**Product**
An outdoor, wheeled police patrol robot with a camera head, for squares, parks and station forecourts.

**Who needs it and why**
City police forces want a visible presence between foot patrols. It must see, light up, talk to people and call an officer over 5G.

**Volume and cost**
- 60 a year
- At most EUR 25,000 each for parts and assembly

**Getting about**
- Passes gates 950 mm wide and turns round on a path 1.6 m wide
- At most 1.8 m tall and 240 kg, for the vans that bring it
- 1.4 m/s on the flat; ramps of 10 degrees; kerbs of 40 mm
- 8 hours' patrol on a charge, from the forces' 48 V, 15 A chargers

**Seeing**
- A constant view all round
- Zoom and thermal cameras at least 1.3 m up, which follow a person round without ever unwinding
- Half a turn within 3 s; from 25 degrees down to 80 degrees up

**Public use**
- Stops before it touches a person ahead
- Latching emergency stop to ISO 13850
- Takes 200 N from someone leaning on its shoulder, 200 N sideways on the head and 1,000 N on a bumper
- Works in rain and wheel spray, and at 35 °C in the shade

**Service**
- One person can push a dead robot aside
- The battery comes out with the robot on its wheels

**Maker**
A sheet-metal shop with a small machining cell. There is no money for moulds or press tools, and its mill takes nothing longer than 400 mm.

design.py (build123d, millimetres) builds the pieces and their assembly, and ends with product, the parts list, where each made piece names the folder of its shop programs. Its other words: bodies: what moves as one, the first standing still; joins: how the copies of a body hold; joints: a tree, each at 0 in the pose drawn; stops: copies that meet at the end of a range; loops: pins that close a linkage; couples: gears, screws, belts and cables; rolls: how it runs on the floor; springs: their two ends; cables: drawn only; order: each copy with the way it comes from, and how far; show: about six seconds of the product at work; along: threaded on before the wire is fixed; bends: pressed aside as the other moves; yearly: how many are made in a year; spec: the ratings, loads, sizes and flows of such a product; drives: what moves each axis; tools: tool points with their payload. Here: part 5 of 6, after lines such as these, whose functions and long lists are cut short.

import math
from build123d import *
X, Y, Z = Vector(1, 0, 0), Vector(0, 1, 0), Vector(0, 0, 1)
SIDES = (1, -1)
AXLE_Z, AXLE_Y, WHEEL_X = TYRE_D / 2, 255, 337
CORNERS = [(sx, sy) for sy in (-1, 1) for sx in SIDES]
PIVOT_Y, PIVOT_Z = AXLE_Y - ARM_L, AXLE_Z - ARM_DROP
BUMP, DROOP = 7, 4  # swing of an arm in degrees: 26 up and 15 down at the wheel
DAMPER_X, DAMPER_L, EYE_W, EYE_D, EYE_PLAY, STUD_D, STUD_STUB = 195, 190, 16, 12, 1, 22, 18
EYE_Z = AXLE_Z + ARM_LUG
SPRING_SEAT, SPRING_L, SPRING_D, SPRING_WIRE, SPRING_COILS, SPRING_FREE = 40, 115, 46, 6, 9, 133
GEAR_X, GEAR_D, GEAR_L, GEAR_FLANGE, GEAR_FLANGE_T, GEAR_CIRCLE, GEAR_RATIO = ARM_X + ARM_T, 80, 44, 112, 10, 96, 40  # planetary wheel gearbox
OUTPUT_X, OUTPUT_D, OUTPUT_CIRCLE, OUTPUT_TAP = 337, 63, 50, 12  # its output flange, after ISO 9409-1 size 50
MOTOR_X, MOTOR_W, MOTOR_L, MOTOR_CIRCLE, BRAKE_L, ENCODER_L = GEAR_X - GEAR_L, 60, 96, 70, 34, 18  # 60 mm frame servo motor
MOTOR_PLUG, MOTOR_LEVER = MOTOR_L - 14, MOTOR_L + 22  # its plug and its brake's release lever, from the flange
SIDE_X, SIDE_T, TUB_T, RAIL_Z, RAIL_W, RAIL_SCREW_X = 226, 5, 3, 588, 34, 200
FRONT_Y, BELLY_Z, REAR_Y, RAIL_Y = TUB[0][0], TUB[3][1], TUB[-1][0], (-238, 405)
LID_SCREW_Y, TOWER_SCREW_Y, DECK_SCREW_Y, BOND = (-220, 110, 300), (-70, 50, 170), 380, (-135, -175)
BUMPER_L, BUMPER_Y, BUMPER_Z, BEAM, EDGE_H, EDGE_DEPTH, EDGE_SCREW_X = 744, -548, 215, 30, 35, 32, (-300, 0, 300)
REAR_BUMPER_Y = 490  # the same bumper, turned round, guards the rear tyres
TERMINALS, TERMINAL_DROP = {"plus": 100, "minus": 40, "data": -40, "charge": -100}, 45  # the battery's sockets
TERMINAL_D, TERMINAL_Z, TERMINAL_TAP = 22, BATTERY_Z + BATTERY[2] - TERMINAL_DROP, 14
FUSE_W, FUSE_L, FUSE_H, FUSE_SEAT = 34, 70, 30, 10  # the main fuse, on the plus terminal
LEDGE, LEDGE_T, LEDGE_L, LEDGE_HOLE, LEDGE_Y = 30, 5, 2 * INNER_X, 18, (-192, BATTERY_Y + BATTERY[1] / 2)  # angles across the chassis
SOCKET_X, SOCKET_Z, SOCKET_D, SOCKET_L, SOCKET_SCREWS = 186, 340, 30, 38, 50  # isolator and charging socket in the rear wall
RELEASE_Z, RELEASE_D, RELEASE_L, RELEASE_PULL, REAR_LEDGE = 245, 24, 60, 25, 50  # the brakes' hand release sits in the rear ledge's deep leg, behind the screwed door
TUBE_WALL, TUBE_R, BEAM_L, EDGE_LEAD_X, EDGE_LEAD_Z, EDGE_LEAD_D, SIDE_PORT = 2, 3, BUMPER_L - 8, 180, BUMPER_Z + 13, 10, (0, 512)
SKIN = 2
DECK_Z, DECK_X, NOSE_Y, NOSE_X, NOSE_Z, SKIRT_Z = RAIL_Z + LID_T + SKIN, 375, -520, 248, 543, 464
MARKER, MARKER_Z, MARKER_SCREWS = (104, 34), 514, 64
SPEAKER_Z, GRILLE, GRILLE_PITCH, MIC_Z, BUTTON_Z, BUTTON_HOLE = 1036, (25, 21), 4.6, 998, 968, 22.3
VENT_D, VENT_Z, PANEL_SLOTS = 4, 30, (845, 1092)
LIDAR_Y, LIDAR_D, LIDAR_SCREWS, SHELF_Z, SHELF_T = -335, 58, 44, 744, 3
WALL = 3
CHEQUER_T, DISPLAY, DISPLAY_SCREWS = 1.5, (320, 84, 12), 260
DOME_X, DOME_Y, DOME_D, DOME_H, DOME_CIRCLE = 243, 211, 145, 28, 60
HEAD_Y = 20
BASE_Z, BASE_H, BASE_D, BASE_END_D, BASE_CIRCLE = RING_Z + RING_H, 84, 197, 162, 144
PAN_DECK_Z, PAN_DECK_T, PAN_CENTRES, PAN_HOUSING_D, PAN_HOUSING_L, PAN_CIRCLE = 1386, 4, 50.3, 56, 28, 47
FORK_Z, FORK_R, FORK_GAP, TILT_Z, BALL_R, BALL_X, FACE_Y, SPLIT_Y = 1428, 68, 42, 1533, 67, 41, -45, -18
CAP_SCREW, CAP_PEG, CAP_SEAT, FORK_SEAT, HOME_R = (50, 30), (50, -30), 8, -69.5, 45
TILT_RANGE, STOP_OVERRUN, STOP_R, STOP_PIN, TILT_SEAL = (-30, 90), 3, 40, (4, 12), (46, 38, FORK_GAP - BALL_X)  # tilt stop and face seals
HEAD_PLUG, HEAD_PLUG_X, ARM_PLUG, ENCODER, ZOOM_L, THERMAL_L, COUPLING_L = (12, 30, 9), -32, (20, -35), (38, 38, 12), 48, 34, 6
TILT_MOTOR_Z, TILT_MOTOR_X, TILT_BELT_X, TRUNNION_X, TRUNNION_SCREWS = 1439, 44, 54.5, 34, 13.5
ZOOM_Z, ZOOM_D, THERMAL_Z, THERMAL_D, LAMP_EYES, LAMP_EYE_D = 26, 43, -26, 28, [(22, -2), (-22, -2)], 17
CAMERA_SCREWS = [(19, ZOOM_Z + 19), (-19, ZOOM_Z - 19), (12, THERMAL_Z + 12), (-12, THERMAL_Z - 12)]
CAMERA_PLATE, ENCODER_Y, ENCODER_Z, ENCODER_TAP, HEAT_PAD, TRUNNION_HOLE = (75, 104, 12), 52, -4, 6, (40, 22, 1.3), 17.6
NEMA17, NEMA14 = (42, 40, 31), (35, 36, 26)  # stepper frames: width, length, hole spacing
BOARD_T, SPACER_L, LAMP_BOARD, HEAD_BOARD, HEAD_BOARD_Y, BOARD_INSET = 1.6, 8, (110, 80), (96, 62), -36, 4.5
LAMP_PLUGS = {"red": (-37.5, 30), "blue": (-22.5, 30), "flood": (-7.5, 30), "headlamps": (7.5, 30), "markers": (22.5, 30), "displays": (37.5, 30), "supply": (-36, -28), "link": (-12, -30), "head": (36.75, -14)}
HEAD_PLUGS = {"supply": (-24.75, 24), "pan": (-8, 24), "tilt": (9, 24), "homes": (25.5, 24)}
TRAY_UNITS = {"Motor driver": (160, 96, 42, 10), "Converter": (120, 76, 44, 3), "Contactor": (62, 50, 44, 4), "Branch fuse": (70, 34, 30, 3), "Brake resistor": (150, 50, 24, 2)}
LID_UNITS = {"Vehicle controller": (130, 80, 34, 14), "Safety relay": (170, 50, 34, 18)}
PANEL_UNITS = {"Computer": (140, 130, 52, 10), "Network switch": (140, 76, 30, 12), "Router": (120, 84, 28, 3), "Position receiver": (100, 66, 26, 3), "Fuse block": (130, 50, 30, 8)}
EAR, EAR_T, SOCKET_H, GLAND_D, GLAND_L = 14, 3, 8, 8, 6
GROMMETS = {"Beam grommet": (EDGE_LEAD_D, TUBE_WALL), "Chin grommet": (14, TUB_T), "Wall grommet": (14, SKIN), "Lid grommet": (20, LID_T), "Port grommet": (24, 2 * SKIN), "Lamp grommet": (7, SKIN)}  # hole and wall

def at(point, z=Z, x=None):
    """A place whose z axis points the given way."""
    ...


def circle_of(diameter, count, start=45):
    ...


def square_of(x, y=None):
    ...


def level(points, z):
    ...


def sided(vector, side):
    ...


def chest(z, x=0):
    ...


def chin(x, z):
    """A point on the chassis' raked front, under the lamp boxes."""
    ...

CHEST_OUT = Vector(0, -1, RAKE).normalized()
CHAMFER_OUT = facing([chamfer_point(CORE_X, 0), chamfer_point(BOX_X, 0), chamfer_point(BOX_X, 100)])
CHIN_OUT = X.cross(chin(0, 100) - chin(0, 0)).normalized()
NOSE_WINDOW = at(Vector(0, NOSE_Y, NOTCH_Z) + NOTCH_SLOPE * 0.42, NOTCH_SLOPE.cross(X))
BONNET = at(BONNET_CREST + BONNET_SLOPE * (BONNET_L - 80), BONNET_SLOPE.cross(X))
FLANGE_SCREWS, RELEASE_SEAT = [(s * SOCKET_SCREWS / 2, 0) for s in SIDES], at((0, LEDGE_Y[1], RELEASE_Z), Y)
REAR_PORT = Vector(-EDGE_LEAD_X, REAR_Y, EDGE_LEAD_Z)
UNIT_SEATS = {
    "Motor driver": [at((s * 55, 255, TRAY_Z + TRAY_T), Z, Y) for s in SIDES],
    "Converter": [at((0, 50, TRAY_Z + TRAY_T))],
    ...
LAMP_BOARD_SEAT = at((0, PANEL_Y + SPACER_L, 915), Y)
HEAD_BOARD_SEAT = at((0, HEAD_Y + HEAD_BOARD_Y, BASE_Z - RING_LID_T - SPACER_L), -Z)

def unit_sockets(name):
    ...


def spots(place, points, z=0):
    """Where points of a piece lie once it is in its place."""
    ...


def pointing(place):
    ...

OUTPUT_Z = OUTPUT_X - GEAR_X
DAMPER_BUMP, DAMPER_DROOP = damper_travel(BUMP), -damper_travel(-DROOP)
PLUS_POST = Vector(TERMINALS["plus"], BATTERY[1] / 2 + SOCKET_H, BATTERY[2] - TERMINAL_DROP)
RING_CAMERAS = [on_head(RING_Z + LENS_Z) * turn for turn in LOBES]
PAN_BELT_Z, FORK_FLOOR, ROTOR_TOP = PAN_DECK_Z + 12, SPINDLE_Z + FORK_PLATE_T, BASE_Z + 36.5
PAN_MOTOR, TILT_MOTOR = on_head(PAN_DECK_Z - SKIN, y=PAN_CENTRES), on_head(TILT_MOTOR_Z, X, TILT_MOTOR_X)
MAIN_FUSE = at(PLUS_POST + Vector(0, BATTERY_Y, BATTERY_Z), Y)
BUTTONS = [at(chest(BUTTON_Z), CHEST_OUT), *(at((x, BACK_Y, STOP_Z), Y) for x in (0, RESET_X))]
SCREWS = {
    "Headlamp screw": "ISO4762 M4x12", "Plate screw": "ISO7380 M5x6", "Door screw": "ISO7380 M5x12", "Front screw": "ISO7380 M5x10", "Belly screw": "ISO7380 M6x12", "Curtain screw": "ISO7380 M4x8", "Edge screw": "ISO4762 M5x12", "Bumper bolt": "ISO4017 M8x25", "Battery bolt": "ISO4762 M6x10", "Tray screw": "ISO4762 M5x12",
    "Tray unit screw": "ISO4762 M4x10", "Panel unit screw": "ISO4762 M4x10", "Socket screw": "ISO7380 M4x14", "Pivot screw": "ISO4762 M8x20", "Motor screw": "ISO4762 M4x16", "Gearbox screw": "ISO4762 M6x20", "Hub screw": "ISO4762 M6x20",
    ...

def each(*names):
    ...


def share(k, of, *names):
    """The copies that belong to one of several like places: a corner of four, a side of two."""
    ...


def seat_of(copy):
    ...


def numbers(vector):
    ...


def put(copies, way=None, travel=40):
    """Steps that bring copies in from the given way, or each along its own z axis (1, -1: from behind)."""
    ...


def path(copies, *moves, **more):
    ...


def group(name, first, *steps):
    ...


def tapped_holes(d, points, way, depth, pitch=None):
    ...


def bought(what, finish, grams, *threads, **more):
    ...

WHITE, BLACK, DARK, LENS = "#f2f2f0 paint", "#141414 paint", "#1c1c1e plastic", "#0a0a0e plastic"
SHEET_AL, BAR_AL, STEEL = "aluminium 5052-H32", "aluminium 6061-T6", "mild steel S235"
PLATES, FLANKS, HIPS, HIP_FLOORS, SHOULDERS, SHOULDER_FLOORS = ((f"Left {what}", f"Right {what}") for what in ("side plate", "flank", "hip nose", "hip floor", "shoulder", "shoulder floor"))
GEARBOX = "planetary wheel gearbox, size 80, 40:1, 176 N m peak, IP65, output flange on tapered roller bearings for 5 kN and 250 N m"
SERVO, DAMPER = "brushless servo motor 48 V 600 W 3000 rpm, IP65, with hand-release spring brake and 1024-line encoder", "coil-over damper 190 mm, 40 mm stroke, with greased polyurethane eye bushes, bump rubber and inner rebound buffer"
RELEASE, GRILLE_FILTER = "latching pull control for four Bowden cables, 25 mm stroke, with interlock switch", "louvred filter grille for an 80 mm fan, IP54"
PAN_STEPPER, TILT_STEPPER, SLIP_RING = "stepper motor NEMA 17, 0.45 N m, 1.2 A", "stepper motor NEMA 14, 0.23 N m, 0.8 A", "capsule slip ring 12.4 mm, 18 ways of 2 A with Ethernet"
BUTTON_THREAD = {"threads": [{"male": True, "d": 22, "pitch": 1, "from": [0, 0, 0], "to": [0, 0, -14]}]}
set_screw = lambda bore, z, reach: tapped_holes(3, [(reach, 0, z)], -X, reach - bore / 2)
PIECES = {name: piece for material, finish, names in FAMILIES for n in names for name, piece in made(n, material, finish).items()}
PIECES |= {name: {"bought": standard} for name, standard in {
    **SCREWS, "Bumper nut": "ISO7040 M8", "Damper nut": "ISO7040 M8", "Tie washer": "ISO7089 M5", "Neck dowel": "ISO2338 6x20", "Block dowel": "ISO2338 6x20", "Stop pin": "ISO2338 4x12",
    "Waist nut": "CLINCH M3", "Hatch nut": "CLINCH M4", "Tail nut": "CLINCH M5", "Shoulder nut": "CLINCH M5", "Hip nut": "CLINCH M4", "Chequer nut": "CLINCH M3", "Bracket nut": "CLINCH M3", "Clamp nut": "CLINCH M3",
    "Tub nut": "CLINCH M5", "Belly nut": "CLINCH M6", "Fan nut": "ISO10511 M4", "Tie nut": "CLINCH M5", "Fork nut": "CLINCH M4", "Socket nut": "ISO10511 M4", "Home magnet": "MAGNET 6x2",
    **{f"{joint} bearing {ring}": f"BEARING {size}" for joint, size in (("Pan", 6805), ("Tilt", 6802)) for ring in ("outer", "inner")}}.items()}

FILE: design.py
# Socket screws of the sizes that stand in rain or wheel spray are zinc-plated; the front panel's have zinc flake with a black top coat.
WEATHERED = {SCREWS[f"{job} screw"] for job in ("Plate", "Door", "Front", "Belly", "Curtain", "Edge", "Socket", "Gearbox", "Marker", "Deck", "Hatch", "Fan", "Grille", "Waist", "Chequer", "Pillar", "Fork", "Face")}
PIECES |= {name: {"bought": standard, "finish": BLACK if name == "Front screw" else "zinc steel"} for name, standard in SCREWS.items() if standard in WEATHERED}
PIECES |= {name: bought(f"rubber grommet for a {hole} mm hole in {wall} mm", "black rubber", hole / 8, material="rubber EPDM") for name, (hole, wall) in GROMMETS.items()}
PIECES |= {
    "Tyre": bought("tubeless tyre 16 x 6.5-8", "black rubber", 3900, material="rubber NR"), "Rim": bought("steel wheel rim 8 x 5, four holes on 100", "#b9bcc0 paint", 2300, material=STEEL),
    "Hub cap": bought("snap-on hub cap 70", DARK, 30, material="PP"),
    "Gearbox": bought(GEARBOX, "#26282b paint", 2500, tapped_holes(4, level(circle_of(MOTOR_CIRCLE, 4), -GEAR_L), Z, 12)),
    "Gearbox output": bought(GEARBOX, "steel", 1250, tapped_holes(6, level(circle_of(OUTPUT_CIRCLE, 8), OUTPUT_Z), -Z, OUTPUT_TAP)),
    "Gearbox input": bought(GEARBOX, "steel", 150), "Wheel motor": bought(SERVO, BLACK, 1600), "Wheel motor rotor": bought(SERVO, "steel", 550),
    "Brake release": bought(RELEASE, DARK, 140), "Release handle": bought(RELEASE, "#c0281e plastic", 50),
    "Damper body": bought(DAMPER, BLACK, 260), "Damper rod": bought(DAMPER, "steel", 120), "Spring retainer": bought(DAMPER, BLACK, 25), "Bump rubber": bought(DAMPER, "black rubber", 11, material="rubber NR"),
    "Eye bush": bought(DAMPER, "black rubber", 4, material="rubber PU"), "Damper washer": bought("large washer ISO 7093 8.4 x 24 x 2", "zinc steel", 6.2, material=STEEL),
    "Pivot bush": bought("flanged plain bush 30 x 34 x 26", "#3a3a3a plastic", 9, material="acetal (POM)"), "Pivot washer": bought("large washer 8.4 x 42 x 3", "zinc steel", 31, material=STEEL),
    "Tower washer": bought("thick washer DIN 7349 5.3 x 15 x 2", "zinc steel", 2.4, material=STEEL), "Blanking plug": bought("blind rubber grommet for an 18 mm hole in 2 mm", "black rubber", 2, material="rubber EPDM"),
    "Fork plug": bought("blind silicone grommet for a 7 mm hole in 2 mm", "#f2f2f0 rubber", 0.3, material="silicone"), "Heat pad": bought("self-adhesive thermal gap pad 40 x 22, 3 W/mK", "#8a8d91 rubber", 3, material="silicone"),
    "Spindle circlip": bought("circlip DIN 471 25 x 1.2", "blackened steel", 2, material="spring steel", flexible=True),
    "Pan seal": bought("springless rotary shaft lip seal 60 x 72 x 8, greased", "black rubber", 10, material="rubber NBR"), "Tilt seal": bought("self-adhesive felt sealing ring 38 x 46, 1.5 thick when free, greased", "#3a3a3a rubber", 1, material="felt"),
    "Roof seal": bought("self-adhesive EPDM sponge strip 19 x 6, joined into a ring", "black rubber", 25, material="foam"), "Lidar collar": bought("EPDM sponge ring 56 x 72 x 8", "black rubber", 2, material="foam"),
    "Screen tape": bought("double-sided acrylic foam tape 1.5 mm, black, cut from the roll", "black rubber", 16, material="foam"),
    "Nose tape": bought("double-sided acrylic foam tape 1.5 mm, white, cut from the roll", "#f2f2f0 rubber", 7, material="foam"),
    "Antenna gasket": bought("the antenna's rubber sealing ring 137 x 146 x 4", "black rubber", 7, material="rubber EPDM"), "Rotor coupling": bought("rubber sleeve 6.7 x 14.5 x 6", "black rubber", 1, material="rubber EPDM"),
    "Battery": bought("LiFePO4 battery pack 48 V 60 Ah, IP67, with protection board (BMS) and thermistors", "#23405e paint", 31000, tapped_holes(8, [PLUS_POST], -Y, TERMINAL_TAP)),
    "Motor driver": bought("two-axis servo driver 48 V, 2 x 40 A peak, IP65, with CAN, safe torque off, encoder outputs and brake chopper", "#26282b paint", 1000),
    "Brake resistor": bought("aluminium-cased brake resistor 2 x 3.3 ohm, 200 W, IP65", "aluminium", 350),
    "Vehicle controller": bought("vehicle controller 12 V, IP65, with inertial unit and eight sonar inputs", "#8a8d91 paint", 400),
    "Safety relay": bought("two-channel safety controller 12 V, IP65, with six inputs, speed, direction and braking monitor for four encoders, five relay outputs with adjustable delay and field selection", "#d8b81c plastic", 520),
    "Converter": bought("DC-DC converter 48 V to 12 V 25 A, IP67", "aluminium", 650), "Contactor": bought("sealed DC contactor 48 V 150 A with precharge and mirror contact, 12 V coil", DARK, 420),
    "Main fuse": bought("battery terminal fuse holder with 100 A fuse, 58 V, breaking 10 kA", DARK, 140), "Branch fuse": bought("sealed 150 A junction with a 10 A branch fuse, 58 V", DARK, 110),
    "Fuse block": bought("blade fuse block 12 V, seven ways, with return bar", DARK, 130),
    "Isolator": bought("battery isolator switch 48 V 150 A", "#c0281e plastic", 160), "Charging socket": bought("charging socket 58 V 15 A, IP67", DARK, 90),
    "Computer": bought("fanless computer and recorder 12 V 45 W with audio amplifier", "#3b3e42 paint", 1500), "Network switch": bought("Ethernet switch, 12 ports, 12 V 8 W with camera supply", "#3b3e42 paint", 450),
    "Router": bought("5G router 12 V 10 W", "#3b3e42 paint", 400), "Position receiver": bought("dual-antenna RTK receiver 12 V 3 W", "#8a8d91 paint", 250),
    "Lidar": bought("scanning lidar 270 deg 25 m with two-channel protective-field output and four switched fields, 12 V 4 W, IP67", LENS, 250, tapped_holes(4, level(square_of(LIDAR_SCREWS), 0), Z, 8)),
    "Safety edge": bought("switching safety edge 35 x 32 on its rail, 12 V", "#202226 rubber", 850, tapped_holes(5, [(x, 0, 0) for x in EDGE_SCREW_X], -Y, 13)),
    "Headlamp": bought("white LED headlamp 12 V 6 W, IP67", "#9d9484 plastic", 180, tapped_holes(4, [(0, s * 20, 0) for s in SIDES], Z, 12)),
    "Marker lamp": bought("red LED marker lamp 12 V 1 W", "#d8281c plastic", 45, tapped_holes(4, [(s * MARKER_SCREWS / 2, 0, 0) for s in SIDES], Z, 8)),
    "Sonar": bought("ultrasonic sensor 12 V in a rubber sleeve", LENS, 15, material="rubber EPDM"), "Depth camera": bought("depth camera module 5 V 2 W", LENS, 70),
    "Red strobe": bought("red LED strobe, six lamps, 12 V 6 W", "#6f6a6c plastic", 90), "Blue strobe": bought("blue LED strobe, six lamps, 12 V 6 W", "#4a35d8 plastic", 90),
    "Floodlight": bought("white LED floodlight bar, six lamps, 12 V 12 W", "#a4a6a8 plastic", 150),
    "Antenna": bought("combined satellite and 5G antenna 145 mm, 5 V", "#f2f0f4 plastic", 380, tapped_holes(4, level(circle_of(DOME_CIRCLE, 3, 90), 0), Z, 9)),
    "Side display": bought("dot-matrix LED text display 320 x 84, RS-485, 12 V 6 W", LENS, 380, tapped_holes(4, [(s * DISPLAY_SCREWS / 2, 0, 0) for s in SIDES], Z, 10)),
    "Hip buffer": bought("self-adhesive rubber buffer 44 x 70 x 12", "black rubber", 40, material="rubber EPDM"),
    "Call button": bought("stainless push button 22 mm, 12 V", "stainless steel", 45, BUTTON_THREAD), "Stop button": bought("latching emergency stop button 22 mm, two break contacts", "#c0281e plastic", 60, BUTTON_THREAD),
    "Reset button": bought("blue lit reset button 22 mm, 12 V, IP65", "#2b5fae plastic", 40, BUTTON_THREAD),
    "Button nut": bought("panel nut M22 x 1", "stainless steel", 8, tapped_holes(22, [(0, 0, 0)], Z, 4, 1)),
    "Speaker": bought("waterproof speaker 66 mm, 4 ohm 10 W, with adhesive gasket", DARK, 140), "Microphone": bought("electret microphone 12 mm with adhesive membrane", DARK, 3),
    "Fan": bought("fan 80 mm 12 V 2 W", DARK, 90), "Fan guard": bought("finger guard 80 mm", DARK, 10, material="PP"),
    "Inlet filter": bought(GRILLE_FILTER, "#f2f0f4 plastic", 45), "Outlet filter": bought(GRILLE_FILTER, "#f2f0f4 plastic", 45), "Light sensor": bought("light sensor 5 mm for the infrared lamps", LENS, 1),
    "Edge trim": bought("rubber edge trim for 5 mm sheet, joined into a ring", "black rubber", 35, material="rubber EPDM"),
    "Board pillar": bought("hexagonal spacer M3 x 8, male-female", "brass", 2, tapped_holes(3, [(0, 0, SPACER_L)], -Z, 6), {"threads": [{"male": True, "d": 3, "pitch": 0.5, "from": [0, 0, 0], "to": [0, 0, -4]}]}, material="brass C360"),
    "Ring camera": bought("wide-angle network camera module 12 V 2 W", DARK, 40), "Ring window": bought("tinted glass window 30 x 2", LENS, 4, material="glass"),
    "Zoom window": bought("coated glass window 43 x 2", LENS, 7, material="glass"), "Thermal window": bought("germanium window 28 x 2", LENS, 7, material="glass"),
    "Zoom camera": bought("zoom camera block 12 V 4 W", DARK, 170, tapped_holes(2, [(x, SPLIT_Y, z) for x, z in CAMERA_SCREWS[:2]], Y, 6)),
    "Thermal camera": bought("thermal camera core 12 V 1.5 W", DARK, 50, tapped_holes(2, [(x, SPLIT_Y, z) for x, z in CAMERA_SCREWS[2:]], Y, 6)),
    "Video encoder": bought("two-channel network video encoder 38 x 38, 12 V 3 W, with lamp output, in an aluminium case set in heat-sink compound", DARK, 30), "Head plug": bought("keyed wire-to-wire plug and socket, 1.25 mm pitch, in an adhesive clip", DARK, 3),
    "Infrared lamp": bought("infrared LED lamp 17 mm, 12 V 1 W", "#a9a9ad plastic", 5), "Home sensor": bought("Hall switch 6 mm, 5 V", DARK, 3),
    "Trunnion bush": bought("flanged nylon cable bush 7 x 9 x 15", DARK, 1, material="PA6"), "Plate bush": bought("flanged nylon cable bush 7 x 9 x 4", DARK, 1, material="PA6"),
    "Lid bush": bought("flanged nylon cable bush 7 x 9 x 5", DARK, 1, material="PA6"), "Slip ring": bought(SLIP_RING, DARK, 14), "Slip ring rotor": bought(SLIP_RING, DARK, 6),
    "Pan motor": bought(PAN_STEPPER, BLACK, 210, tapped_holes(3, level(square_of(NEMA17[2]), 0), -Z, 4.5)), "Pan motor rotor": bought(PAN_STEPPER, "steel", 70),
    "Tilt motor": bought(TILT_STEPPER, BLACK, 130, tapped_holes(3, level(square_of(NEMA14[2]), 0), -Z, 4.5)), "Tilt motor rotor": bought(TILT_STEPPER, "steel", 50),
    "Pan pulley": bought("GT2 pulley, 80 teeth, bore 25", "aluminium", 40, set_screw(25, 0, 25), material=BAR_AL), "Pan pinion": bought("GT2 pulley, 20 teeth, bore 5", "aluminium", 5, set_screw(5, -6.3, 7), material=BAR_AL),
    "Tilt pulley": bought("GT2 pulley, 60 teeth, bore 15, one flange", "aluminium", 24, set_screw(15, 0, 18.5), material=BAR_AL), "Tilt pinion": bought("GT2 pulley, 16 teeth, bore 5", "aluminium", 4, set_screw(5, -6.3, 6.5), material=BAR_AL),
    "Pan belt": bought("GT2 toothed belt 208 x 6", "black rubber", 2, material="rubber CR"), "Tilt belt": bought("GT2 toothed belt 266 x 6", "black rubber", 2, material="rubber CR")}

NAMES = ("front left", "front right", "rear left", "rear right")
BODIES = {"chassis": ["Tub-1"]}
JOINTS, LOOPS, STOPS, SPRINGS, COUPLES, DRIVES, JOINS, CORNER_STEPS = ([] for _ in range(8))

for k, ((sx, sy), corner) in enumerate(zip(CORNERS, NAMES)):
    own, out = (lambda *names, k=k: share(k, 4, *names)), X * sx
    one = lambda name, k=k: f"{name}-{k + 1}"
    arm, wheel, rotor, damper, rod = (f"{corner} {what}" for what in ("arm", "wheel", "rotor", "damper", "damper rod"))
    axle, low, high = ([sx * x, sy * AXLE_Y, z] for x, z in ((WHEEL_X, AXLE_Z), (DAMPER_X, EYE_Z), (DAMPER_X, EYE_Z + DAMPER_L)))
    BODIES |= {
        arm: own("Swing arm", "Pivot pin", "Arm stud", "Pivot washer", "Pivot screw", "Gearbox", "Wheel motor", "Motor screw", "Gearbox screw") + [own("Damper washer")[0], own("Damper nut")[0]],
        wheel: own("Tyre", "Rim", "Wheel hub", "Wheel bolt", "Hub cap", "Hub screw", "Gearbox output"),
        rotor: own("Wheel motor rotor", "Gearbox input"), damper: own("Damper body", "Bump rubber", "Coil spring") + own("Eye bush")[1:], rod: own("Damper rod", "Spring retainer") + own("Eye bush")[:1]}
    JOINTS += [{"name": arm, "type": "hinge", "on": "chassis", "moves": arm, "at": [sx * SIDE_X, sy * PIVOT_Y, PIVOT_Z], "axis": [sy, 0, 0], "range": [-DROOP, BUMP]},
               {"name": wheel, "type": "hinge", "on": arm, "moves": wheel, "at": axle, "axis": [1, 0, 0]},
               {"name": rotor, "type": "hinge", "on": arm, "moves": rotor, "at": [sx * MOTOR_X, *axle[1:]], "axis": [1, 0, 0]},
               {"name": damper, "type": "hinge", "on": "chassis", "moves": damper, "at": high, "axis": [1, 0, 0]},
               {"name": rod, "type": "slide", "on": damper, "moves": rod, "at": [*low[:2], EYE_Z + DAMPER_L / 2], "axis": [0, 0, 1], "range": [-DAMPER_DROOP, DAMPER_BUMP]}]
    LOOPS += [{"between": [rod, arm], "at": low, "axis": [1, 0, 0]}]
    STOPS += [{"joint": arm, "at": -DROOP, "between": own("Damper rod", "Damper body")}, {"joint": arm, "at": BUMP, "between": own("Spring retainer", "Bump rubber")}]
    SPRINGS += [{"copy": one("Coil spring"), "from": [rod, [*low[:2], EYE_Z + SPRING_SEAT]], "to": [damper, [*low[:2], EYE_Z + SPRING_SEAT + SPRING_L]]}]
    COUPLES += [{"follows": rotor, "drive": wheel, "ratio": GEAR_RATIO, "between": own("Gearbox input", "Gearbox output"), "unit": True}]
    DRIVES += [{"joint": wheel, "by": own("Wheel motor", "Wheel motor rotor"), "rated": 68, "peak": 170, "speed": 450, "brake": True}]
    plate = "Left side plate-1" if sx > 0 else "Right side plate-1"
    JOINS += [[one(a), b, "weld"] for a, b in (("Pivot pin", one("Swing arm")), ("Arm stud", one("Swing arm")), ("Frame stud", plate))]
    JOINS += [[bush, each("Pivot block")[k % 2], "press"] for bush in own("Pivot bush")] + [[one("Tyre"), one("Rim"), "press"], [one("Hub cap"), one("Wheel hub"), "snap"]]
    CORNER_STEPS += [
        *group(f"{corner} arm", one("Swing arm"), put(own("Pivot pin", "Arm stud"), -out, 20)),
        *group(corner, f"@{corner} arm", put(own("Gearbox", "Gearbox output", "Gearbox input"), out, 60), put(own("Gearbox screw"), out, 100),
               put(own("Wheel motor", "Wheel motor rotor"), -out), put(own("Motor screw"), -out, 140), put(one("Wheel hub"), out), put(own("Hub screw"), out)),
        *put(f"@{corner}", out, 240), *path(own("Pivot washer"), -out * 60, Z * 450), *path(own("Pivot screw"), -out * 70, Z * 450),
        *group(f"{corner} strut", own("Damper body", "Damper rod", "Bump rubber", "Eye bush"), put(own("Coil spring"), -Z, 180), path(own("Spring retainer"), Z * 2, Y * 50)),
        *path([f"@{corner} strut"], -out * 32, -Y * 50, out * 4, Z * 400), *put(own("Damper washer"), -out, 20), *put(own("Damper nut"), -out, 20)]

BODIES |= {
    "release handle": ["Release handle-1"],
    "fork": each("Fork", "Fork cap", "Cable cap", "Cap screw", "Fork plate", "Fork screw", "Fork nut", "Plate bush", "Head plug", "Rotor coupling", "Pan inner spacer",
                 "Spindle screw", "Pan spindle", "Spindle circlip", "Pan bearing inner", "Pan pulley", "Slip ring rotor", "Motor bracket", "Bracket screw", "Bracket nut", "Tilt slide", "Clamp screw", "Clamp nut", "Fork plug",
                 "Tilt motor", "Tilt motor screw", "Tilt bearing outer", "Tilt belt") + ["Pulley set screw-1", "Home magnet-1", "Home sensor-2"],
    "capsule": each("Capsule back", "Capsule face", "Face screw", "Drive trunnion", "Cable trunnion", "Trunnion screw", "Tilt bearing inner", "Tilt pulley", "Camera plate", "Camera screw", "Zoom camera", "Thermal camera", "Zoom window",
                    "Thermal window", "Infrared lamp", "Light sensor", "Lamp grommet", "Trunnion bush", "Video encoder", "Encoder screw", "Heat pad", "Stop pin", "Tilt seal") + ["Pulley set screw-2", "Home magnet-2"],
    "pan rotor": ["Pan motor rotor-1", "Pan pinion-1", "Pinion set screw-1"], "tilt rotor": ["Tilt motor rotor-1", "Tilt pinion-1", "Pinion set screw-2"]}
JOINTS += [{"name": "pan", "type": "hinge", "on": "chassis", "moves": "fork", "at": [0, HEAD_Y, PAN_DECK_Z], "axis": [0, 0, 1]},
           {"name": "tilt", "type": "hinge", "on": "fork", "moves": "capsule", "at": [0, HEAD_Y, TILT_Z], "axis": [-1, 0, 0], "range": list(TILT_RANGE)},
           {"name": "brake release", "type": "slide", "on": "chassis", "moves": "release handle", "at": numbers(RELEASE_SEAT.position), "axis": [0, 1, 0], "range": [0, RELEASE_PULL], "holds_by": each("Release handle", "Brake release")},
           {"name": "pan rotor", "type": "hinge", "on": "chassis", "moves": "pan rotor", "at": numbers(PAN_MOTOR.position), "axis": [0, 0, 1]},
           {"name": "tilt rotor", "type": "hinge", "on": "fork", "moves": "tilt rotor", "at": numbers(TILT_MOTOR.position), "axis": [-1, 0, 0]}]
STOPS += [{"joint": "brake release", "at": end, "between": each("Release handle", "Brake release")} for end in (0, RELEASE_PULL)]
# At power-up the capsule turns down against its stop and then up to its home sensor.
STOPS += [{"joint": "tilt", "at": end + way * STOP_OVERRUN, "between": ["Stop pin-1", half]} for end, way, half in zip(TILT_RANGE, (-1, 1), ("Fork cap-1", "Fork-1"))]
COUPLES += [{"follows": f"{axis.lower()} rotor", "drive": axis.lower(), "between": [f"{axis} pinion-1", f"{axis} pulley-1"], "belt": f"{axis} belt-1"} for axis in ("Pan", "Tilt")]
DRIVES += [{"joint": "pan", "by": each("Pan motor", "Pan motor rotor"), "rated": 0.9, "peak": 1.15, "speed": 80}, {"joint": "tilt", "by": each("Tilt motor", "Tilt motor rotor"), "rated": 0.45, "peak": 0.57, "speed": 50}]


def paired(a, b, how):
    """Joins the copies of a to those of b, shared out evenly."""
    a, b = each(*a) if isinstance(a, tuple) else each(a), each(*b) if isinstance(b, tuple) else each(b)
    return [[copy, b[k * len(b) // len(a)], how] for k, copy in enumerate(a)]


# The chassis and the bumpers are MIG welded; the tower frame and the shell are TIG welded, and the shell's seams are dressed flush.
# The cut edges of deck, tower and pods are broken 0.3 mm by hand before painting, and are drawn square
JOINS += [join for a, b in ((PLATES, "Tub"), (("Pivot wall", "Lamp box", "Runner"), "Tub"), *((("Ledge", "Rear ledge", "Pivot wall"), plate) for plate in PLATES), ("Coaming", "Deck"), ("Bumper arm", "Bumper beam"), ("Post", "Chassis lid"), ("Post", "Head plate"), (FLANKS, "Upper prow"),
                            (FLANKS, "Lower prow"), (FLANKS, "Back panel"), (HIP_FLOORS, HIPS), (SHOULDER_FLOORS, SHOULDERS)) for join in paired(a, b, "weld")] + [["Equipment panel-1", post, "weld"] for post in each("Post")[:2]]
JOINS += [[runner, ledge, "weld"] for tier, ledges in enumerate((["Ledge-1", "Rear ledge-1"], ["Ledge-2"])) for runner in share(tier, 2, "Runner") for ledge in ledges]
JOINS += [[post, each("Frame tie")[k % 2], "weld"] for k, post in enumerate(each("Post"))] + paired("Fork plug", "Fork", "snap")
# Each bearing is pressed on its shaft (k5). The pan bearings slide into their housing (H7), where the deck clamps them; the fork's caps clamp the tilt bearings.
JOINS += [join for a, b in (("Waist nut", ("Upper prow", "Upper prow", "Lower prow")), ("Hip nut", HIP_FLOORS), ("Tub nut", "Tub"), ("Belly nut", "Tub"), (("Bracket nut", "Fork nut"), "Fork plate"), ("Tie nut", "Frame tie"),
                            ("Chequer nut", HIPS), ("Hatch nut", "Back panel"), ("Tail nut", "Hip tail"), ("Shoulder nut", SHOULDER_FLOORS), ("Neck dowel", "Neck"), ("Block dowel", "Pivot block"), ("Clamp nut", "Motor bracket"), ("Rotor coupling", "Slip ring rotor"), ("Rotor coupling", "Pan spindle"),
                            ("Pan bearing inner", "Pan spindle"), ("Tilt bearing inner", ("Drive trunnion", "Cable trunnion"))) for join in paired(a, b, "press")]
# The seams of capsule, fork caps, ring lid, bezels and chassis lid, both faces of the neck outside their screws, the mouth of the lidar's pocket, the foot of the tower's cheeks and chamfers, and the chassis' grommets round their cables, have a bead of silicone that isn't drawn
# The roof's seal is glued to the flanks' lips with the same silicone.
JOINS += [join for a, b in ((("Nose pocket", "Deck"), "Nose tape"), ("Pan seal", "Head base"), ("Trunnion bush", "Cable trunnion"), ("Lid bush", "Ring lid"), ("Plate bush", "Fork plate"), ("Light sensor", "Capsule face"), ("Roof seal", "Upper prow"), ("Roof seal", "Back panel"), (FLANKS, "Roof seal"),
                            (("Lidar screen", "Upper prow", "Lower prow"), "Screen tape"), ("Lidar collar", "Lidar screen"), (("Tilt seal", "Stop pin"), "Capsule back"), ("Heat pad", "Zoom camera"), ("Head plug", ("Fork plate", "Fork")),
                            ("Speaker", "Upper prow"), ("Microphone", "Upper prow"), ("Hip buffer", HIPS), ("Ring window", "Camera ring"), ("Zoom window", "Capsule face"),
                            ("Thermal window", "Capsule face"), ("Infrared lamp", "Capsule face"), ("Home sensor", ("Head base", "Fork")), ("Home magnet", ("Fork plate", "Capsule back"))) for join in paired(a, b, "glue")]

POD_STEPS, HIP_STEPS = [], []
for k, (side, hand, strobe) in enumerate(((1, "Left", "Red strobe-1"), (-1, "Right", "Blue strobe-1"))):
    own = lambda *names, k=k: share(k, 2, *names)
    POD_STEPS += [
        *group(f"{hand} lamps", f"{hand} bezel-1", put([strobe, *own("Floodlight")], Y), put(own("Lamp screw"))),
        *group(f"{hand} shoulder pod", f"{hand} shoulder floor-1", put(own("Shoulder nut"), travel=10), put(f"{hand} shoulder-1", Vector(side, 0.3, 1), 200), put(own("Antenna gasket")), put(own("Antenna")), put(own("Antenna screw"), travel=130), put(f"@{hand} lamps", -Y, 50), put(own("Bezel screw"))),
        *put(f"@{hand} shoulder pod", X * side, 100), *path(own("Shoulder screw", "Port grommet"), X * side * -22, -Z * 200, Y * 400)]
    HIP_STEPS += [
        *group(f"{hand} hip base", f"{hand} hip floor-1", put(own("Hip nut"), travel=10)),
        *group(f"{hand} hip front", f"{hand} hip nose-1", put(own("Chequer nut"), travel=10), put(f"@{hand} hip base", -Z, 130), put(own("Chequer plate"), side), put(own("Chequer screw")), put(own("Hip buffer"))),
        *put(f"@{hand} hip front", sided(CHAMFER_OUT, side) + X * side * 0.5, 150), *(step for name in ("Hip backing", "Hip screw") for step in path(own(name), sided(CHAMFER_OUT, side) * -60, -Z * 300)),
        *group(f"{hand} hip rear", own("Hip tail"), put(own("Tail nut"), travel=10), put(own("Side display")), put(own("Display screw"), travel=90)),
        *put(f"@{hand} hip rear", X * side, 100), *path(own("Tail screw"), X * side * -60, -Z * 300)]

# The pan belt hangs loose on its large pulley until the motor, tipped, is hooked into it
# The tilt belt is laid round its pinion with the slide raised, and its slack loop is held out over the arm's rim while the capsule is seated. It then slips over the pulley's open end;
# the slide is pressed down with 25 N, and its screws are tightened through the fork's two holes.
# The pan spindle is pressed in on the bench, with the lower inner ring resting on a sleeve. The slip ring's leads come up the open spindle, and their crimped contacts are then pushed into the fork's plug.
HEAD_STEPS = [
    *group("cameras", "Camera plate-1", put(each("Lamp grommet")), put(each("Zoom camera", "Thermal camera"), Y), put(each("Camera screw")), put("Heat pad-1")),
    *group("face", "Capsule face-1", put(each("Zoom window", "Thermal window", "Infrared lamp", "Light sensor"), -Y)),
    *group("capsule", "Capsule back-1", put("Video encoder-1", travel=80), put(each("Encoder screw"), travel=80), *(path([copy], -X * s * 26, -Y * 60) for copy, s in zip(each("Drive trunnion", "Cable trunnion"), SIDES)), put(each("Trunnion screw")), put("Home magnet-2", -X), put("@cameras", -Y, 60), put("@face", -Y),
           put(each("Face screw")), put(each("Tilt seal", "Stop pin"), -1), *(put(share(k, 2, "Tilt bearing outer", "Tilt bearing inner")) for k in range(2)), put(["Tilt pulley-1", "Trunnion bush-1"]), put("Pulley set screw-2")),
    *group("tilt motor", "Tilt slide-1", put(each("Tilt motor", "Tilt motor rotor"), -X), put(each("Tilt motor screw")), put("Tilt pinion-1"), put("Pinion set screw-2")),
    *group("tilt drive", "Motor bracket-1", put(each("Clamp nut"), travel=10), put("@tilt motor", X), put(each("Clamp screw"))),
    *group("fork floor", "Fork plate-1", put(each("Bracket nut", "Fork nut"), travel=10), put(["Home magnet-1", "Head plug-1", "Plate bush-1"])),
    *group("fork", "Fork-1", put("Home sensor-2", X, 15), put("Head plug-2", -Z, 90)),
    *group("pan motor", each("Pan motor", "Pan motor rotor"), put("Motor slide-1"), put(each("Pan motor screw")), put("Pan pinion-1"), put("Pinion set screw-1")),
    *group("spindle", "Pan spindle-1", put("Pan pulley-1", -Z, 70), put("Pulley set screw-1")),
    *group("pan drive", "Pan housing-1", put(share(0, 2, "Pan bearing outer", "Pan bearing inner")), put(each("Pan spacer", "Pan inner spacer")), put(share(1, 2, "Pan bearing outer", "Pan bearing inner")), put("Pan deck-1"),
           put(each("Pan housing screw")), put("@spindle", Z), put("Spindle circlip-1", -Z, 20), [{"put": ["Pan belt-1"], "in_place": "threaded"}], put("@pan motor", -Z, 70), put(each("Slide screw"), travel=60)),
    *group("lid", "Ring lid-1", put(each("Slip ring", "Slip ring rotor")), put(each("Slip ring screw", "Lid bush", "Rotor coupling") + each("Lid grommet")[:2])),
    *group("ring", "Neck-1", put(each("Neck dowel"), -Z), put("Camera ring-1"), put(each("Ring screw"), travel=100), put(each("Ring window")),
           *(path([camera], pointing(seat_of(camera) * at((0, 0, 0), Y)) * 45, Z * 80) for camera in each("Ring camera")), put(each("Ring camera screw"), travel=70)),
    *group("head", "Head base-1", put("Home sensor-1"), put("@pan drive", -Z, 90), put(each("Pan deck screw"), travel=60), put("Pan seal-1"), put("@lid", -Z, 50), put(each("Base screw")),
           put("@fork floor", Z), put(each("Spindle screw")), put("@tilt drive", Z), put(each("Bracket screw"), travel=50), put("@fork", Z, 60), put(each("Fork screw"), travel=80),
           put("@capsule", Z, 80), [{"put": ["Tilt belt-1"], "in_place": "threaded"}], put(each("Fork plug"), travel=15), put(each("Fork cap", "Cable cap"), Z, 70), put(each("Cap screw"), travel=50),
           put(each("Board pillar")[4:]), put("Head board-1"), put(each("Board screw")[4:]), put("@ring", -Z, 40), put(each("Pillar screw"), travel=100))]


def bumper_steps(k, out):
    """One bumper, built on the bench and bolted on; its nuts come down inside the side plates."""
    own, name = (lambda *names: share(k, 2, *names)), f"{('front', 'rear')[k]} bumper"
    nuts = [step for n, nut in enumerate(own("Bumper nut")) for step in path([nut], pointing(seat_of(nut)) * 35, *[-out * 30] * (n % 2 == 0), Z * 350)]
    return [*group(name, own("Bumper beam"), put(own("Bumper arm"), -out), put(own("Safety edge"), out), put(own("Edge screw", "Beam grommet"), travel=50)), *put(f"@{name}", out, 120), *put(own("Bumper bolt")), *nuts]


# In service the battery and the power tray slide out through the rear door, which then opens on the pivots and the rear motors and dampers; the belly plate and the front panel open on the front ones.
ORDER = [
    {"put": ["Tub-1"]}, *put(each("Tub nut", "Belly nut"), travel=10), *put(each("Pivot wall"), Z),
    *put("Left side plate-1", X), *put(each("Ledge", "Rear ledge"), -X), *put(each("Runner")[::2], -X, 400), *put(each("Runner")[1::2], -X, 120), *put("Right side plate-1", -X),
    *(step for k, (sx, _) in enumerate(CORNERS) for step in path([f"Frame stud-{k + 1}"], -X * sx * 12, Z * 50, -X * sx * 40, Z * 150)), *put(each("Lamp box")),
    *(step for name in ("Splash curtain", "Curtain frame") for k, s in enumerate(SIDES) for step in put(each(name)[k::2], X * s)), *put(each("Curtain screw")),
    *(step for k, (s, hand) in enumerate(zip(SIDES, ("left", "right"))) for step in (
        *group(f"{hand} pivots", f"Pivot block-{k + 1}", put(share(k, 4, "Pivot bush") + share(k + 2, 4, "Pivot bush") + share(k, 2, "Block dowel"), travel=30)), *path([f"@{hand} pivots"], -X * s * 150, Z * 450))),
    *put(each("Block screw")), *put(each("Headlamp")), *put(each("Headlamp screw")), *put(each("Plate screw")),
    *put(each("Isolator", "Charging socket"), travel=50), *put(each("Brake release", "Release handle"), travel=140), *put(each("Socket screw", "Release screw", "Chin grommet") + each("Lid grommet")[3:]),
    *path(each("Socket nut")[:2], -Y * 75, -X * 130, Z * 300), *path(each("Socket nut")[2:], -Y * 75, X * 130, Z * 300), *CORNER_STEPS,
    *bumper_steps(0, -Y),
    *put("Belly plate-1", -Z), *put("Front panel-1"), *put(each("Belly screw", "Front screw")),
    *group("power tray", "Power tray-1", put(each(*TRAY_UNITS)), put(each("Tray unit screw"))), *put("@power tray", Y, 520), *put(each("Tray screw"), travel=140),
    *put("Battery-1", Y, 620), *put(each("Battery bolt"), travel=90), *put("Main fuse-1", travel=90), *put("Fuse screw-1", travel=90),
    *put("Door gasket-1", Y), *put("Rear door-1", Y), *put(each("Door screw")), *bumper_steps(1, Y),
    *(step for k, (corner, (sx, _)) in enumerate(zip(NAMES, CORNERS)) for step in (*group(f"{corner} wheel", f"Rim-{k + 1}", put(f"Tyre-{k + 1}", travel=150)), *put(f"@{corner} wheel", X * sx, 140))),
    *put(each("Wheel bolt"), travel=70), *put(each("Hub cap"), travel=60),
    *group("tower frame", "Chassis lid-1", put(each("Post")), put("Head plate-1"), put("Equipment panel-1"), put("Frame tie-1", X), put("Frame tie-2", -X), put(each("Tie nut"), travel=10), put(["Edge trim-1", "Lid grommet-3"], travel=20),
           put(each(*PANEL_UNITS, *LID_UNITS)), put(each("Panel unit screw")[:-4]), path(each("Panel unit screw")[-4:], Z * 60, Y * 300), put(each("Board pillar")[:4]), put("Lamp board-1"), put(each("Board screw")[:4])),
    *put("@tower frame", Z), *put(each("Lid screw")),
    *group("nose", "Nose pocket-1", put("Depth camera-1", -1), put(each("Depth screw")), put("Nose tape-1", -Y)),
    *group("deck", "Deck-1", put("Coaming-1"), put("Coaming-2"), path(["@nose"], Y * 10, -Z * 100), put(each("Sonar")), put(each("Marker lamp")), put(each("Marker screw"), travel=20)),
    *put("@deck", Z, 720), *put(each("Deck screw", "Bond screw")), *put("Tower gasket-1"),
    *group("lidar", "Lidar shelf-1", put("Lidar-1"), put(each("Lidar screw"))), *put("@lidar", -Y), *put(each("Shelf screw")),
    *group("pocket", "Lidar screen-1", put("Lidar collar-1", -Z), put("Screen tape-1", -Y, 170)),
    *group("tower", "Upper prow-1", put("Left flank-1", X), put("Right flank-1", -X), put("Lower prow-1", -Y - Z / 2), put("Back panel-1", Y), put(each("Waist nut"), travel=10), put(each("Hatch nut"), travel=30), path(["@pocket"], Y * 60, -Z * 320),
           put("Upper waist plate-1", CHEST_OUT), put("Lower waist plate-1", -Y - Z / 4), put(each("Waist screw")),
           put(each("Call button", "Stop button", "Reset button"), travel=50), put(each("Button nut")), put(each("Speaker", "Microphone", "Wall grommet")), HIP_STEPS),
    *put("@tower", Z, 640), *put(each("Tower washer"), travel=420), *put(each("Tower screw"), travel=420), *put(each("Blanking plug", "Tie washer")), *put(each("Tie screw")), *POD_STEPS,
    *put("Roof seal-1", Z), *put("Roof-1", Z, 110), *HEAD_STEPS, *put("@head", Z), *path(each("Neck screw"), -Z * 330, Y * 520),
    *group("hatch", "Hatch-1", put(each("Fan", "Inlet filter", "Outlet filter")), put(each("Fan guard")), put(each("Fan screw", "Grille screw"), travel=55), put(each("Fan nut"))),
    *put("Hatch gasket-1", Y), *put("@hatch", Y), *put(each("Hatch screw"))]


def sockets(name, copy=0):
    """The mouth of each of a unit's sockets, with a point straight out from it."""
    return [[(UNIT_SEATS[name][copy] * Pos(x, y, z + SOCKET_H + lift)).position for lift in (0, 55)] for x, y, z in unit_sockets(name)]


def above(socket, z):
    return [socket[0], Vector(socket[0].X, socket[0].Y, z)]


def ahead(socket, y):
    return [socket[0], Vector(socket[0].X, y, socket[0].Z)]


def plug(board, place, lift=45):
    return [(board * Pos(*place, BOARD_T + h)).position for h in (0, lift)]


def cable(d, start, *between, end=(), finish="black rubber"):
    """A cable along straight runs with rounded corners; a point is on the chassis unless it comes with a body's name."""
    run = [p if isinstance(p, tuple) and isinstance(p[0], str) else ("chassis", p) for p in (*start, *between, *list(end)[::-1])]
    points = [Vector(p) for _, p in run]
    ways, lengths = zip(*(((b - a).normalized(), (b - a).length) for a, b in zip(points, points[1:])))
    through = [[run[0][0], numbers(points[0]), numbers(ways[0])]]
    for k in range(1, len(ways)):
        room = min(lengths[k - 1] * (0.9 if k == 1 else 0.48), lengths[k] * (0.9 if k == len(ways) - 1 else 0.48))
        back = min(room, max(2 * d, 5 * d * math.tan(math.radians(ways[k - 1].get_angle(ways[k])) / 2)))
        through += [[run[k][0], numbers(points[k] + way * reach), numbers(way)] for way, reach in ((ways[k - 1], -back), (ways[k], back))]
    return [{"d": d, "finish": finish, "through": through + [[run[-1][0], numbers(points[-1]), numbers(ways[-1])]]}]


def behind(place, start, end):
    return [(place * Pos(0, 0, -depth)).position for depth in (start, end)]


def in_head(body, *points):
    return [(body, (x, HEAD_Y + y, z + TILT_Z * (body == "capsule"))) for x, y, z in points]


def lamp_plug(name):
    return plug(LAMP_BOARD_SEAT, LAMP_PLUGS[name])


def head_plug(name):
    return plug(HEAD_BOARD_SEAT, HEAD_PLUGS[name], 32)


def riser(x, y=40):
    """Up through the chassis lid into the tower."""
    return (x, y, UNDER_LID), (x, y, 800)


def from_below(socket, x, y):
    """From an upright socket on the chassis lid, over and down through its opening."""
    return [*above(socket, OVER_LID), (x, y, OVER_LID), (x, y, UNDER_LID)]


def looped(socket, lane):
    """From a socket of the power tray forward and round into a lane: the slack that lets the tray slide out."""
    return [*above(socket, LOOP_Z), (socket[0].X, LOOP_Y, LOOP_Z), (lane, LOOP_Y, LOOP_Z)]


def through_bonnet(x, y):
    return [spots(BONNET, [(x, y)], z)[0] for z in (28, -40)]


def arch(d, a, b, z, **more):
    """From one upright socket to another."""
    return cable(d, above(a, z), end=above(b, z), **more)


# Rails, and what each cable reaches (the 48 V mains are single cores of 16 mm2; every other cable has both its leads):
#   48 V: battery + > 100 A main fuse, on the terminal itself > isolator > junction on the tray > two contactors in series > both motor drivers; battery - > both motor drivers. Charging socket > the battery's own fused charge port, 15 A.
#   Each wheel motor (15 A, 36 A peak), its brake and its encoder: one hybrid cable from its axis of the left or right driver. Each driver's chopper > its half of the brake resistor.
#   48 V, 10 A branch fuse in that junction > converter > 12 V, 25 A, 2 x 4 mm2 > fuse block.
#   Fuse block: lamp board 10 A (1.5 mm2); computer and safety relay 7.5 A each, network switch 5 A (1 mm2); vehicle controller and head 3 A each, fans 1 A (0.5 mm2).
#   The 12 V return is bonded by ring terminals on bare metal: to the chassis under a nut of the charging socket, to deck and tower frame under the bond screw.
#   Safety relay, in: stop button, front edge, rear edge, the lidar's protective field and the switch of the brakes' hand release, two channels each; the reset button; all four wheel encoders, passed on by the drivers.
#   Safety relay, out: the lidar's field selection; both contactor coils, with their mirror contacts; each driver's safe torque off and the only supply of its brake coils. The stop button opens the head's 12 V too: it cuts all six drives, and video stays on.
#   The relay takes speed and direction from the front and the rear encoder of each side, which must agree. Above 0.25 m/s ahead it selects the lidar's 1 m field; below, a field of the robot's own outline, and the edges guard.
#   It stops the drives if a side runs astern at more than 0.25 m/s. After stop button, edge or hand release it waits for the reset button; after the lidar, for a clear field.
#   From above 0.25 m/s the vehicle controller first brakes the drives; the relay opens the wheels' outputs at 0.25 m/s, sooner if they don't slow, and after 0.8 s at the latest.
#   Vehicle controller: CAN to both drivers, the battery and the computer; eight sonars; the safety relay's state. Computer: depth camera, speaker, microphone, call button, position receiver, lamp board, and RS-485 to both side displays.
#   Each antenna has two coaxial leads, to the position receiver and to the router.
#   Network switch, data and 12 V, limited to 1 A a port: lidar, router, six ring cameras, and through the slip ring and both head plugs the video encoder, which feeds and reads both cameras and the infrared lamps with their light sensor.
#   Lamp board, 12 V, 7 A: strobes, floodlights, headlamps and markers, switched; side displays, always on, as they share their return with the computer; it passes the computer's commands on to the head board.
#   Head board, 12 V, 2 A: pan stepper and its home sensor; through the slip ring and the fork's plug, tilt stepper and its home sensor.
#   Four Bowden cables lead from the hand release to the brakes' levers: behind the rear door and pulled, it lets one person push the dead robot.
# Leads that share a plug are spliced in the harness, and cable ties are left out
ORANGE, BLUE, GREEN, YELLOW = "#d9661f rubber", "#2b5fae rubber", "#7fae2b rubber", "#d8b81c rubber"
TERMINAL_Y, SOCKET_END, RELEASE_END = LEDGE_Y[1] + SOCKET_H, REAR_Y - SOCKET_L, LEDGE_Y[1] - RELEASE_L
LOOP_Y, LOOP_Z, LANE, UNDER_LID, OVER_LID = -170, 548, 160, 562, 685
LOW_SLOT, HIGH_SLOT = PANEL_SLOTS
FUSE, CONVERTER, RESISTOR, CONTROLLER, RELAY, WAYS, SWITCH, COMPUTER, ROUTER, RECEIVER = (
    sockets(name) for name in ("Branch fuse", "Converter", "Brake resistor", "Vehicle controller", "Safety relay", "Fuse block", "Network switch", "Computer", "Router", "Position receiver"))
DRIVERS, CONTACTORS = ([sockets(name, copy) for copy in range(2)] for name in ("Motor driver", "Contactor"))
MINUS, DATA, CHARGE = ([(TERMINALS[name], y, TERMINAL_Z) for y in (TERMINAL_Y, REAR_Y - 22)] for name in ("minus", "data", "charge"))
FUSED = spots(MAIN_FUSE, [(FUSE_W / 2 + SOCKET_H, 0), (LANE - TERMINALS["plus"], 0)], FUSE_H / 2)
CHIN_PORT, ENCODER_FACE = chin(EDGE_LEAD_X, EDGE_LEAD_Z), ENCODER_Y - ENCODER[2]
CABLES = [
    *cable(8, FUSED, (LANE, 312, TERMINAL_Z), end=[(SOCKET_X, y, SOCKET_Z + 7) for y in (SOCKET_END, 312)], finish=ORANGE),
    *cable(8, [(SOCKET_X, y, SOCKET_Z - 7) for y in (SOCKET_END, 300)], (LANE + 10, 300, LOOP_Z), end=looped(FUSE[2], LANE + 10), finish=ORANGE),
    *(c for a, b in ((FUSE[1], CONTACTORS[0][1]), (CONTACTORS[0][0], CONTACTORS[1][1]), *((CONTACTORS[1][0], driver[2]) for driver in DRIVERS)) for c in arch(8, a, b, LOOP_Z, finish=ORANGE)),
    *cable(8, MINUS, (LANE - 10, REAR_Y - 22, TERMINAL_Z + 25), (LANE - 10, REAR_Y - 22, LOOP_Z), end=looped(DRIVERS[0][3], LANE - 10)), *arch(8, DRIVERS[0][3], DRIVERS[1][3], LOOP_Z),
    *cable(7, CHARGE, (-LANE, REAR_Y - 22, TERMINAL_Z - 20), (-LANE, 325, TERMINAL_Z - 20), end=[(-SOCKET_X, y, SOCKET_Z) for y in (SOCKET_END, 325)], finish=ORANGE),
    *arch(4, FUSE[0], CONVERTER[0], LOOP_Z - 8, finish=ORANGE), *arch(4, DRIVERS[1][3], CONVERTER[1], LOOP_Z - 8),
    *(c for driver, half in zip(DRIVERS, RESISTOR[::-1]) for c in arch(6, driver[4], half, LOOP_Z - 6, finish=ORANGE)),
    *cable(9, looped(CONVERTER[2], -30), (-30, 30, UNDER_LID), end=ahead(WAYS[0], 30)),
    *cable(4, WAYS[0], (BOND[0], 10, 730), end=[(*BOND, z) for z in (DECK_Z + 4, 700)], finish=GREEN),
    *cable(4, WAYS[0], (-45, 55, 720), (-45, 55, UNDER_LID), (-LANE, 340, UNDER_LID), end=[(-SOCKET_X, y, SOCKET_Z - SOCKET_SCREWS / 2) for y in (REAR_Y - 10, 350)], finish=GREEN),
    *cable(5, WAYS[1], end=RELAY[6]), *cable(4, WAYS[2], end=RELAY[7]), *cable(4, WAYS[3], end=CONTROLLER[6]),
    *cable(6, WAYS[4], end=lamp_plug("supply")), *cable(5, WAYS[5], end=COMPUTER[3]), *cable(5, WAYS[7], (62, 35, 900), end=SWITCH[5]),
    *cable(5, looped(DRIVERS[0][6], 10), end=from_below(CONTROLLER[5], 10, 50), finish=BLUE), *arch(5, DRIVERS[0][7], DRIVERS[1][7], LOOP_Z - 8, finish=BLUE),
    *cable(5, DATA, (10 - LANE, REAR_Y - 22, TERMINAL_Z + 25), (10 - LANE, REAR_Y - 22, UNDER_LID), end=from_below(CONTROLLER[1], -10, 55), finish=BLUE),
    *cable(5, CONTROLLER[3], end=ahead(COMPUTER[2], 35), finish=BLUE), *cable(4, above(CONTROLLER[0], OVER_LID), (-70, 70, OVER_LID), end=above(RELAY[11], OVER_LID), finish=YELLOW),
    *(c for k, (outlet, inlet) in enumerate(((CONTACTORS[0][3], 8), (CONTACTORS[1][2], 9), (DRIVERS[0][5], 10), (DRIVERS[1][5], 2), (DRIVERS[0][8], 14), (DRIVERS[1][8], 15)))
      for c in cable(5, looped(outlet, -5 * k), end=from_below(RELAY[inlet], -56, 16 + 7 * k), finish=YELLOW)),
    *cable(5, behind(BUTTONS[1], 36, 100), (-60, 70, 800), end=RELAY[5], finish=YELLOW), *cable(4, behind(BUTTONS[2], 36, 100), (-70, 70, 800), end=RELAY[13], finish=YELLOW),
    *cable(4, [(EDGE_LEAD_X, BUMPER_Y - BEAM / 2 + GLAND_L, BUMPER_Z), CHIN_PORT + CHIN_OUT * ((BUMPER_Z - EDGE_LEAD_Z) / CHIN_OUT.Z)], CHIN_PORT - CHIN_OUT * 50, (110, -250, UNDER_LID - 10), end=from_below(RELAY[1], -48, 20), finish=YELLOW),
    *cable(4, [(-EDGE_LEAD_X, y, BUMPER_Z) for y in (REAR_BUMPER_Y + BEAM / 2 - GLAND_L, REAR_Y + 42)], REAR_PORT + Y * 20, REAR_PORT - Y * 56, (-LANE - 14, REAR_Y - 56, 300), (-LANE - 14, REAR_Y - 56, UNDER_LID),
           end=from_below(RELAY[12], -46, 64), finish=YELLOW),
    *cable(4, [(x, RELEASE_END + 20, RELEASE_Z) for x in (-RELEASE_D / 2, -LANE)], (-LANE, RELEASE_END + 20, UNDER_LID), end=from_below(RELAY[4], -52, 58), finish=YELLOW),
    *cable(4, [(10, y, SHELF_Z + 15) for y in (LIDAR_Y + 31, -160)], (20, -160, LOW_SLOT), (20, 20, LOW_SLOT), end=RELAY[0], finish=YELLOW),
    *cable(4, [(-10, y, SHELF_Z + 15) for y in (LIDAR_Y + 31, -160)], (-28, -160, LOW_SLOT), (-28, 14, LOW_SLOT), end=RELAY[16], finish=YELLOW),
    *cable(4, behind(NOSE_WINDOW, WALL + 20, 50), *through_bonnet(0, 0), (0, -260, UNDER_LID), (-20, 35, UNDER_LID), end=ahead(COMPUTER[1], 35)),
    *cable(5, [(0, y, SHELF_Z + 15) for y in (LIDAR_Y + 31, -160)], (0, -160, LOW_SLOT), (0, 25, LOW_SLOT), end=ahead(SWITCH[2], 25), finish=BLUE),
    *cable(5, ROUTER[1], (-20, -175, HIGH_SLOT), (-20, 10, HIGH_SLOT), end=SWITCH[1], finish=BLUE),
    *cable(5, COMPUTER[0], (-60, 32, 900), end=SWITCH[0], finish=BLUE), *cable(4, COMPUTER[5], end=lamp_plug("link"), finish=BLUE),
    *cable(4, RECEIVER[1], (10, -175, LOW_SLOT), (10, 32, LOW_SLOT), end=COMPUTER[9], finish=BLUE),
    *(c for x, start, inlet in ((-22, behind(BUTTONS[0], 36, 80), 6), (-16, behind(at(chest(MIC_Z), CHEST_OUT), SKIN + 6, 80), 7), (-10, behind(at(chest(SPEAKER_Z), CHEST_OUT), SKIN + 28, 70), 8))
      for c in cable(3, start, (x, -205, LOW_SLOT), (x, 32, LOW_SLOT), end=COMPUTER[inlet])),
    *cable(3, lamp_plug("head"), (20, HEAD_Y - 5, 1000), (20, HEAD_Y - 5, 1240), end=head_plug("supply"), finish=BLUE),
    *cable(4, RELAY[3], (-20, HEAD_Y + 8, 1000), (-20, HEAD_Y + 8, 1240), end=head_plug("supply")),
    *cable(3, head_plug("pan"), (50, HEAD_Y + 12, 1296), (50, HEAD_Y + 12, 1352), (50, HEAD_Y + PAN_CENTRES, 1366), (NEMA17[0] / 2, HEAD_Y + PAN_CENTRES, 1366)),
    *cable(2, head_plug("homes"), (-50, HEAD_Y + 12, 1292), (-50, HEAD_Y + 12, 1365), (-50, HEAD_Y - 66, 1375), (0, HEAD_Y - 66, 1388), (0, HEAD_Y - 60, 1401), (0, HEAD_Y - HOME_R - 3, 1401.8)),
    *cable(1.6, head_plug("homes"), (2.6, HEAD_Y + 8, 1296), (2.6, HEAD_Y + 0.4, 1325), (2.6, HEAD_Y + 0.4, BASE_Z)),
    *cable(2.5, head_plug("tilt"), (0, HEAD_Y + 2, 1296), (0, HEAD_Y + 1.6, 1325), (0, HEAD_Y + 1.6, BASE_Z)),
    *cable(3, [(0, HEAD_Y - 1.5, z) for z in (BASE_Z, SWITCH[3][0].Z)], SWITCH[3][0], finish=BLUE),
    *cable(5, in_head("fork", (0, 0, ROTOR_TOP), (0, 0, 1448), (HEAD_PLUG_X, 0, 1448), (HEAD_PLUG_X, 0, FORK_FLOOR + HEAD_PLUG[2]))),
    *cable(2.5, in_head("fork", (HEAD_PLUG_X + HEAD_PLUG[0] / 2, -8, FORK_FLOOR + 5), (TILT_MOTOR_X - NEMA14[1], -8, TILT_MOTOR_Z - 12))),
    *cable(2, in_head("fork", (HEAD_PLUG_X, -10, FORK_FLOOR + HEAD_PLUG[2]), (HEAD_PLUG_X, -10, 1440), (-57, -14, 1450), (-61, -8, TILT_Z - HOME_R - 14), (-61, 0, TILT_Z - HOME_R), (-FORK_GAP - 12, 0, TILT_Z - HOME_R))),
    *cable(4, in_head("fork", (HEAD_PLUG_X, 9, FORK_FLOOR + HEAD_PLUG[2]), (HEAD_PLUG_X, 9, 1442), (-50, ARM_PLUG[0], 1460), (-50, ARM_PLUG[0], TILT_Z + ARM_PLUG[1] - HEAD_PLUG[1] / 2)), finish=BLUE),
    *(c for d, y, x, z, finish in ((3, 1.2, -12, -31, BLUE), (2, -1.6, -8, -27, ORANGE)) for c in cable(
        d, in_head("fork", (-50, ARM_PLUG[0] - HEAD_PLUG[0] / 2, TILT_Z + z), (-60, y, TILT_Z + z), (-60, y, TILT_Z)), *in_head("capsule", (x, y, 0), (x, ENCODER_FACE, ENCODER_Z)), finish=finish)),
    *cable(2.5, in_head("capsule", (4, 18, 4), (4, 18, -6), (4, ENCODER_FACE, -6))),
    *cable(2, in_head("capsule", (0, SPLIT_Y + THERMAL_L, -18), (0, ENCODER_FACE, -18))),
    *(c for eye, z in LAMP_EYES for x in (eye - 0.65, eye + 0.65) for c in cable(1.2, in_head("capsule", (x, FACE_Y + 9.5, z), (x, 14, z), (0.7 * x, 28, -10), (0.7 * x, ENCODER_FACE, -10)))),

    *(c for s in SIDES for c in cable(1.2, in_head("capsule", *((x, FACE_Y + y, LAMP_EYES[0][1] + s * 0.65) for x, y in ((0, 6), (0, 22), (18, 22), (18, 9.5)))))),
    *(c for place, inlet in zip(RING_CAMERAS, SWITCH[6:]) for c in cable(4, spots(place, [(0, -96), (0, -14)], -8), *spots(place, [(0, -14)], -175), end=ahead(inlet, 25), finish=BLUE))]
for (sx, sy), corner in zip(CORNERS, NAMES):
    face, clear = sy * AXLE_Y - MOTOR_W / 2 - 8, sy * AXLE_Y - 95
    off_motor = lambda reach: [(f"{corner} arm", (sx * (MOTOR_X - reach), y, AXLE_Z)) for y in (face, clear)]
    lane = [(clear, AXLE_Z + 40), (clear, LOOP_Z)] if sy > 0 else [(clear, AXLE_Z + 40), (clear, 360), (140, 360), (140, LOOP_Z)]
    CABLES += cable(9, off_motor(MOTOR_PLUG), *((sx * LANE, y, z) for y, z in lane), end=looped(DRIVERS[sx < 0][sy > 0], sx * LANE), finish=ORANGE)
    low = [(sx * 20, y, RELEASE_Z - 14) for y in (clear, 120)] if sy < 0 else []  # over the pivot walls and under the front ledge
    CABLES += cable(5, off_motor(MOTOR_LEVER), *low, end=[(sx * 5, y, RELEASE_Z + sy * 5) for y in (RELEASE_END, clear if sy > 0 else 200)])
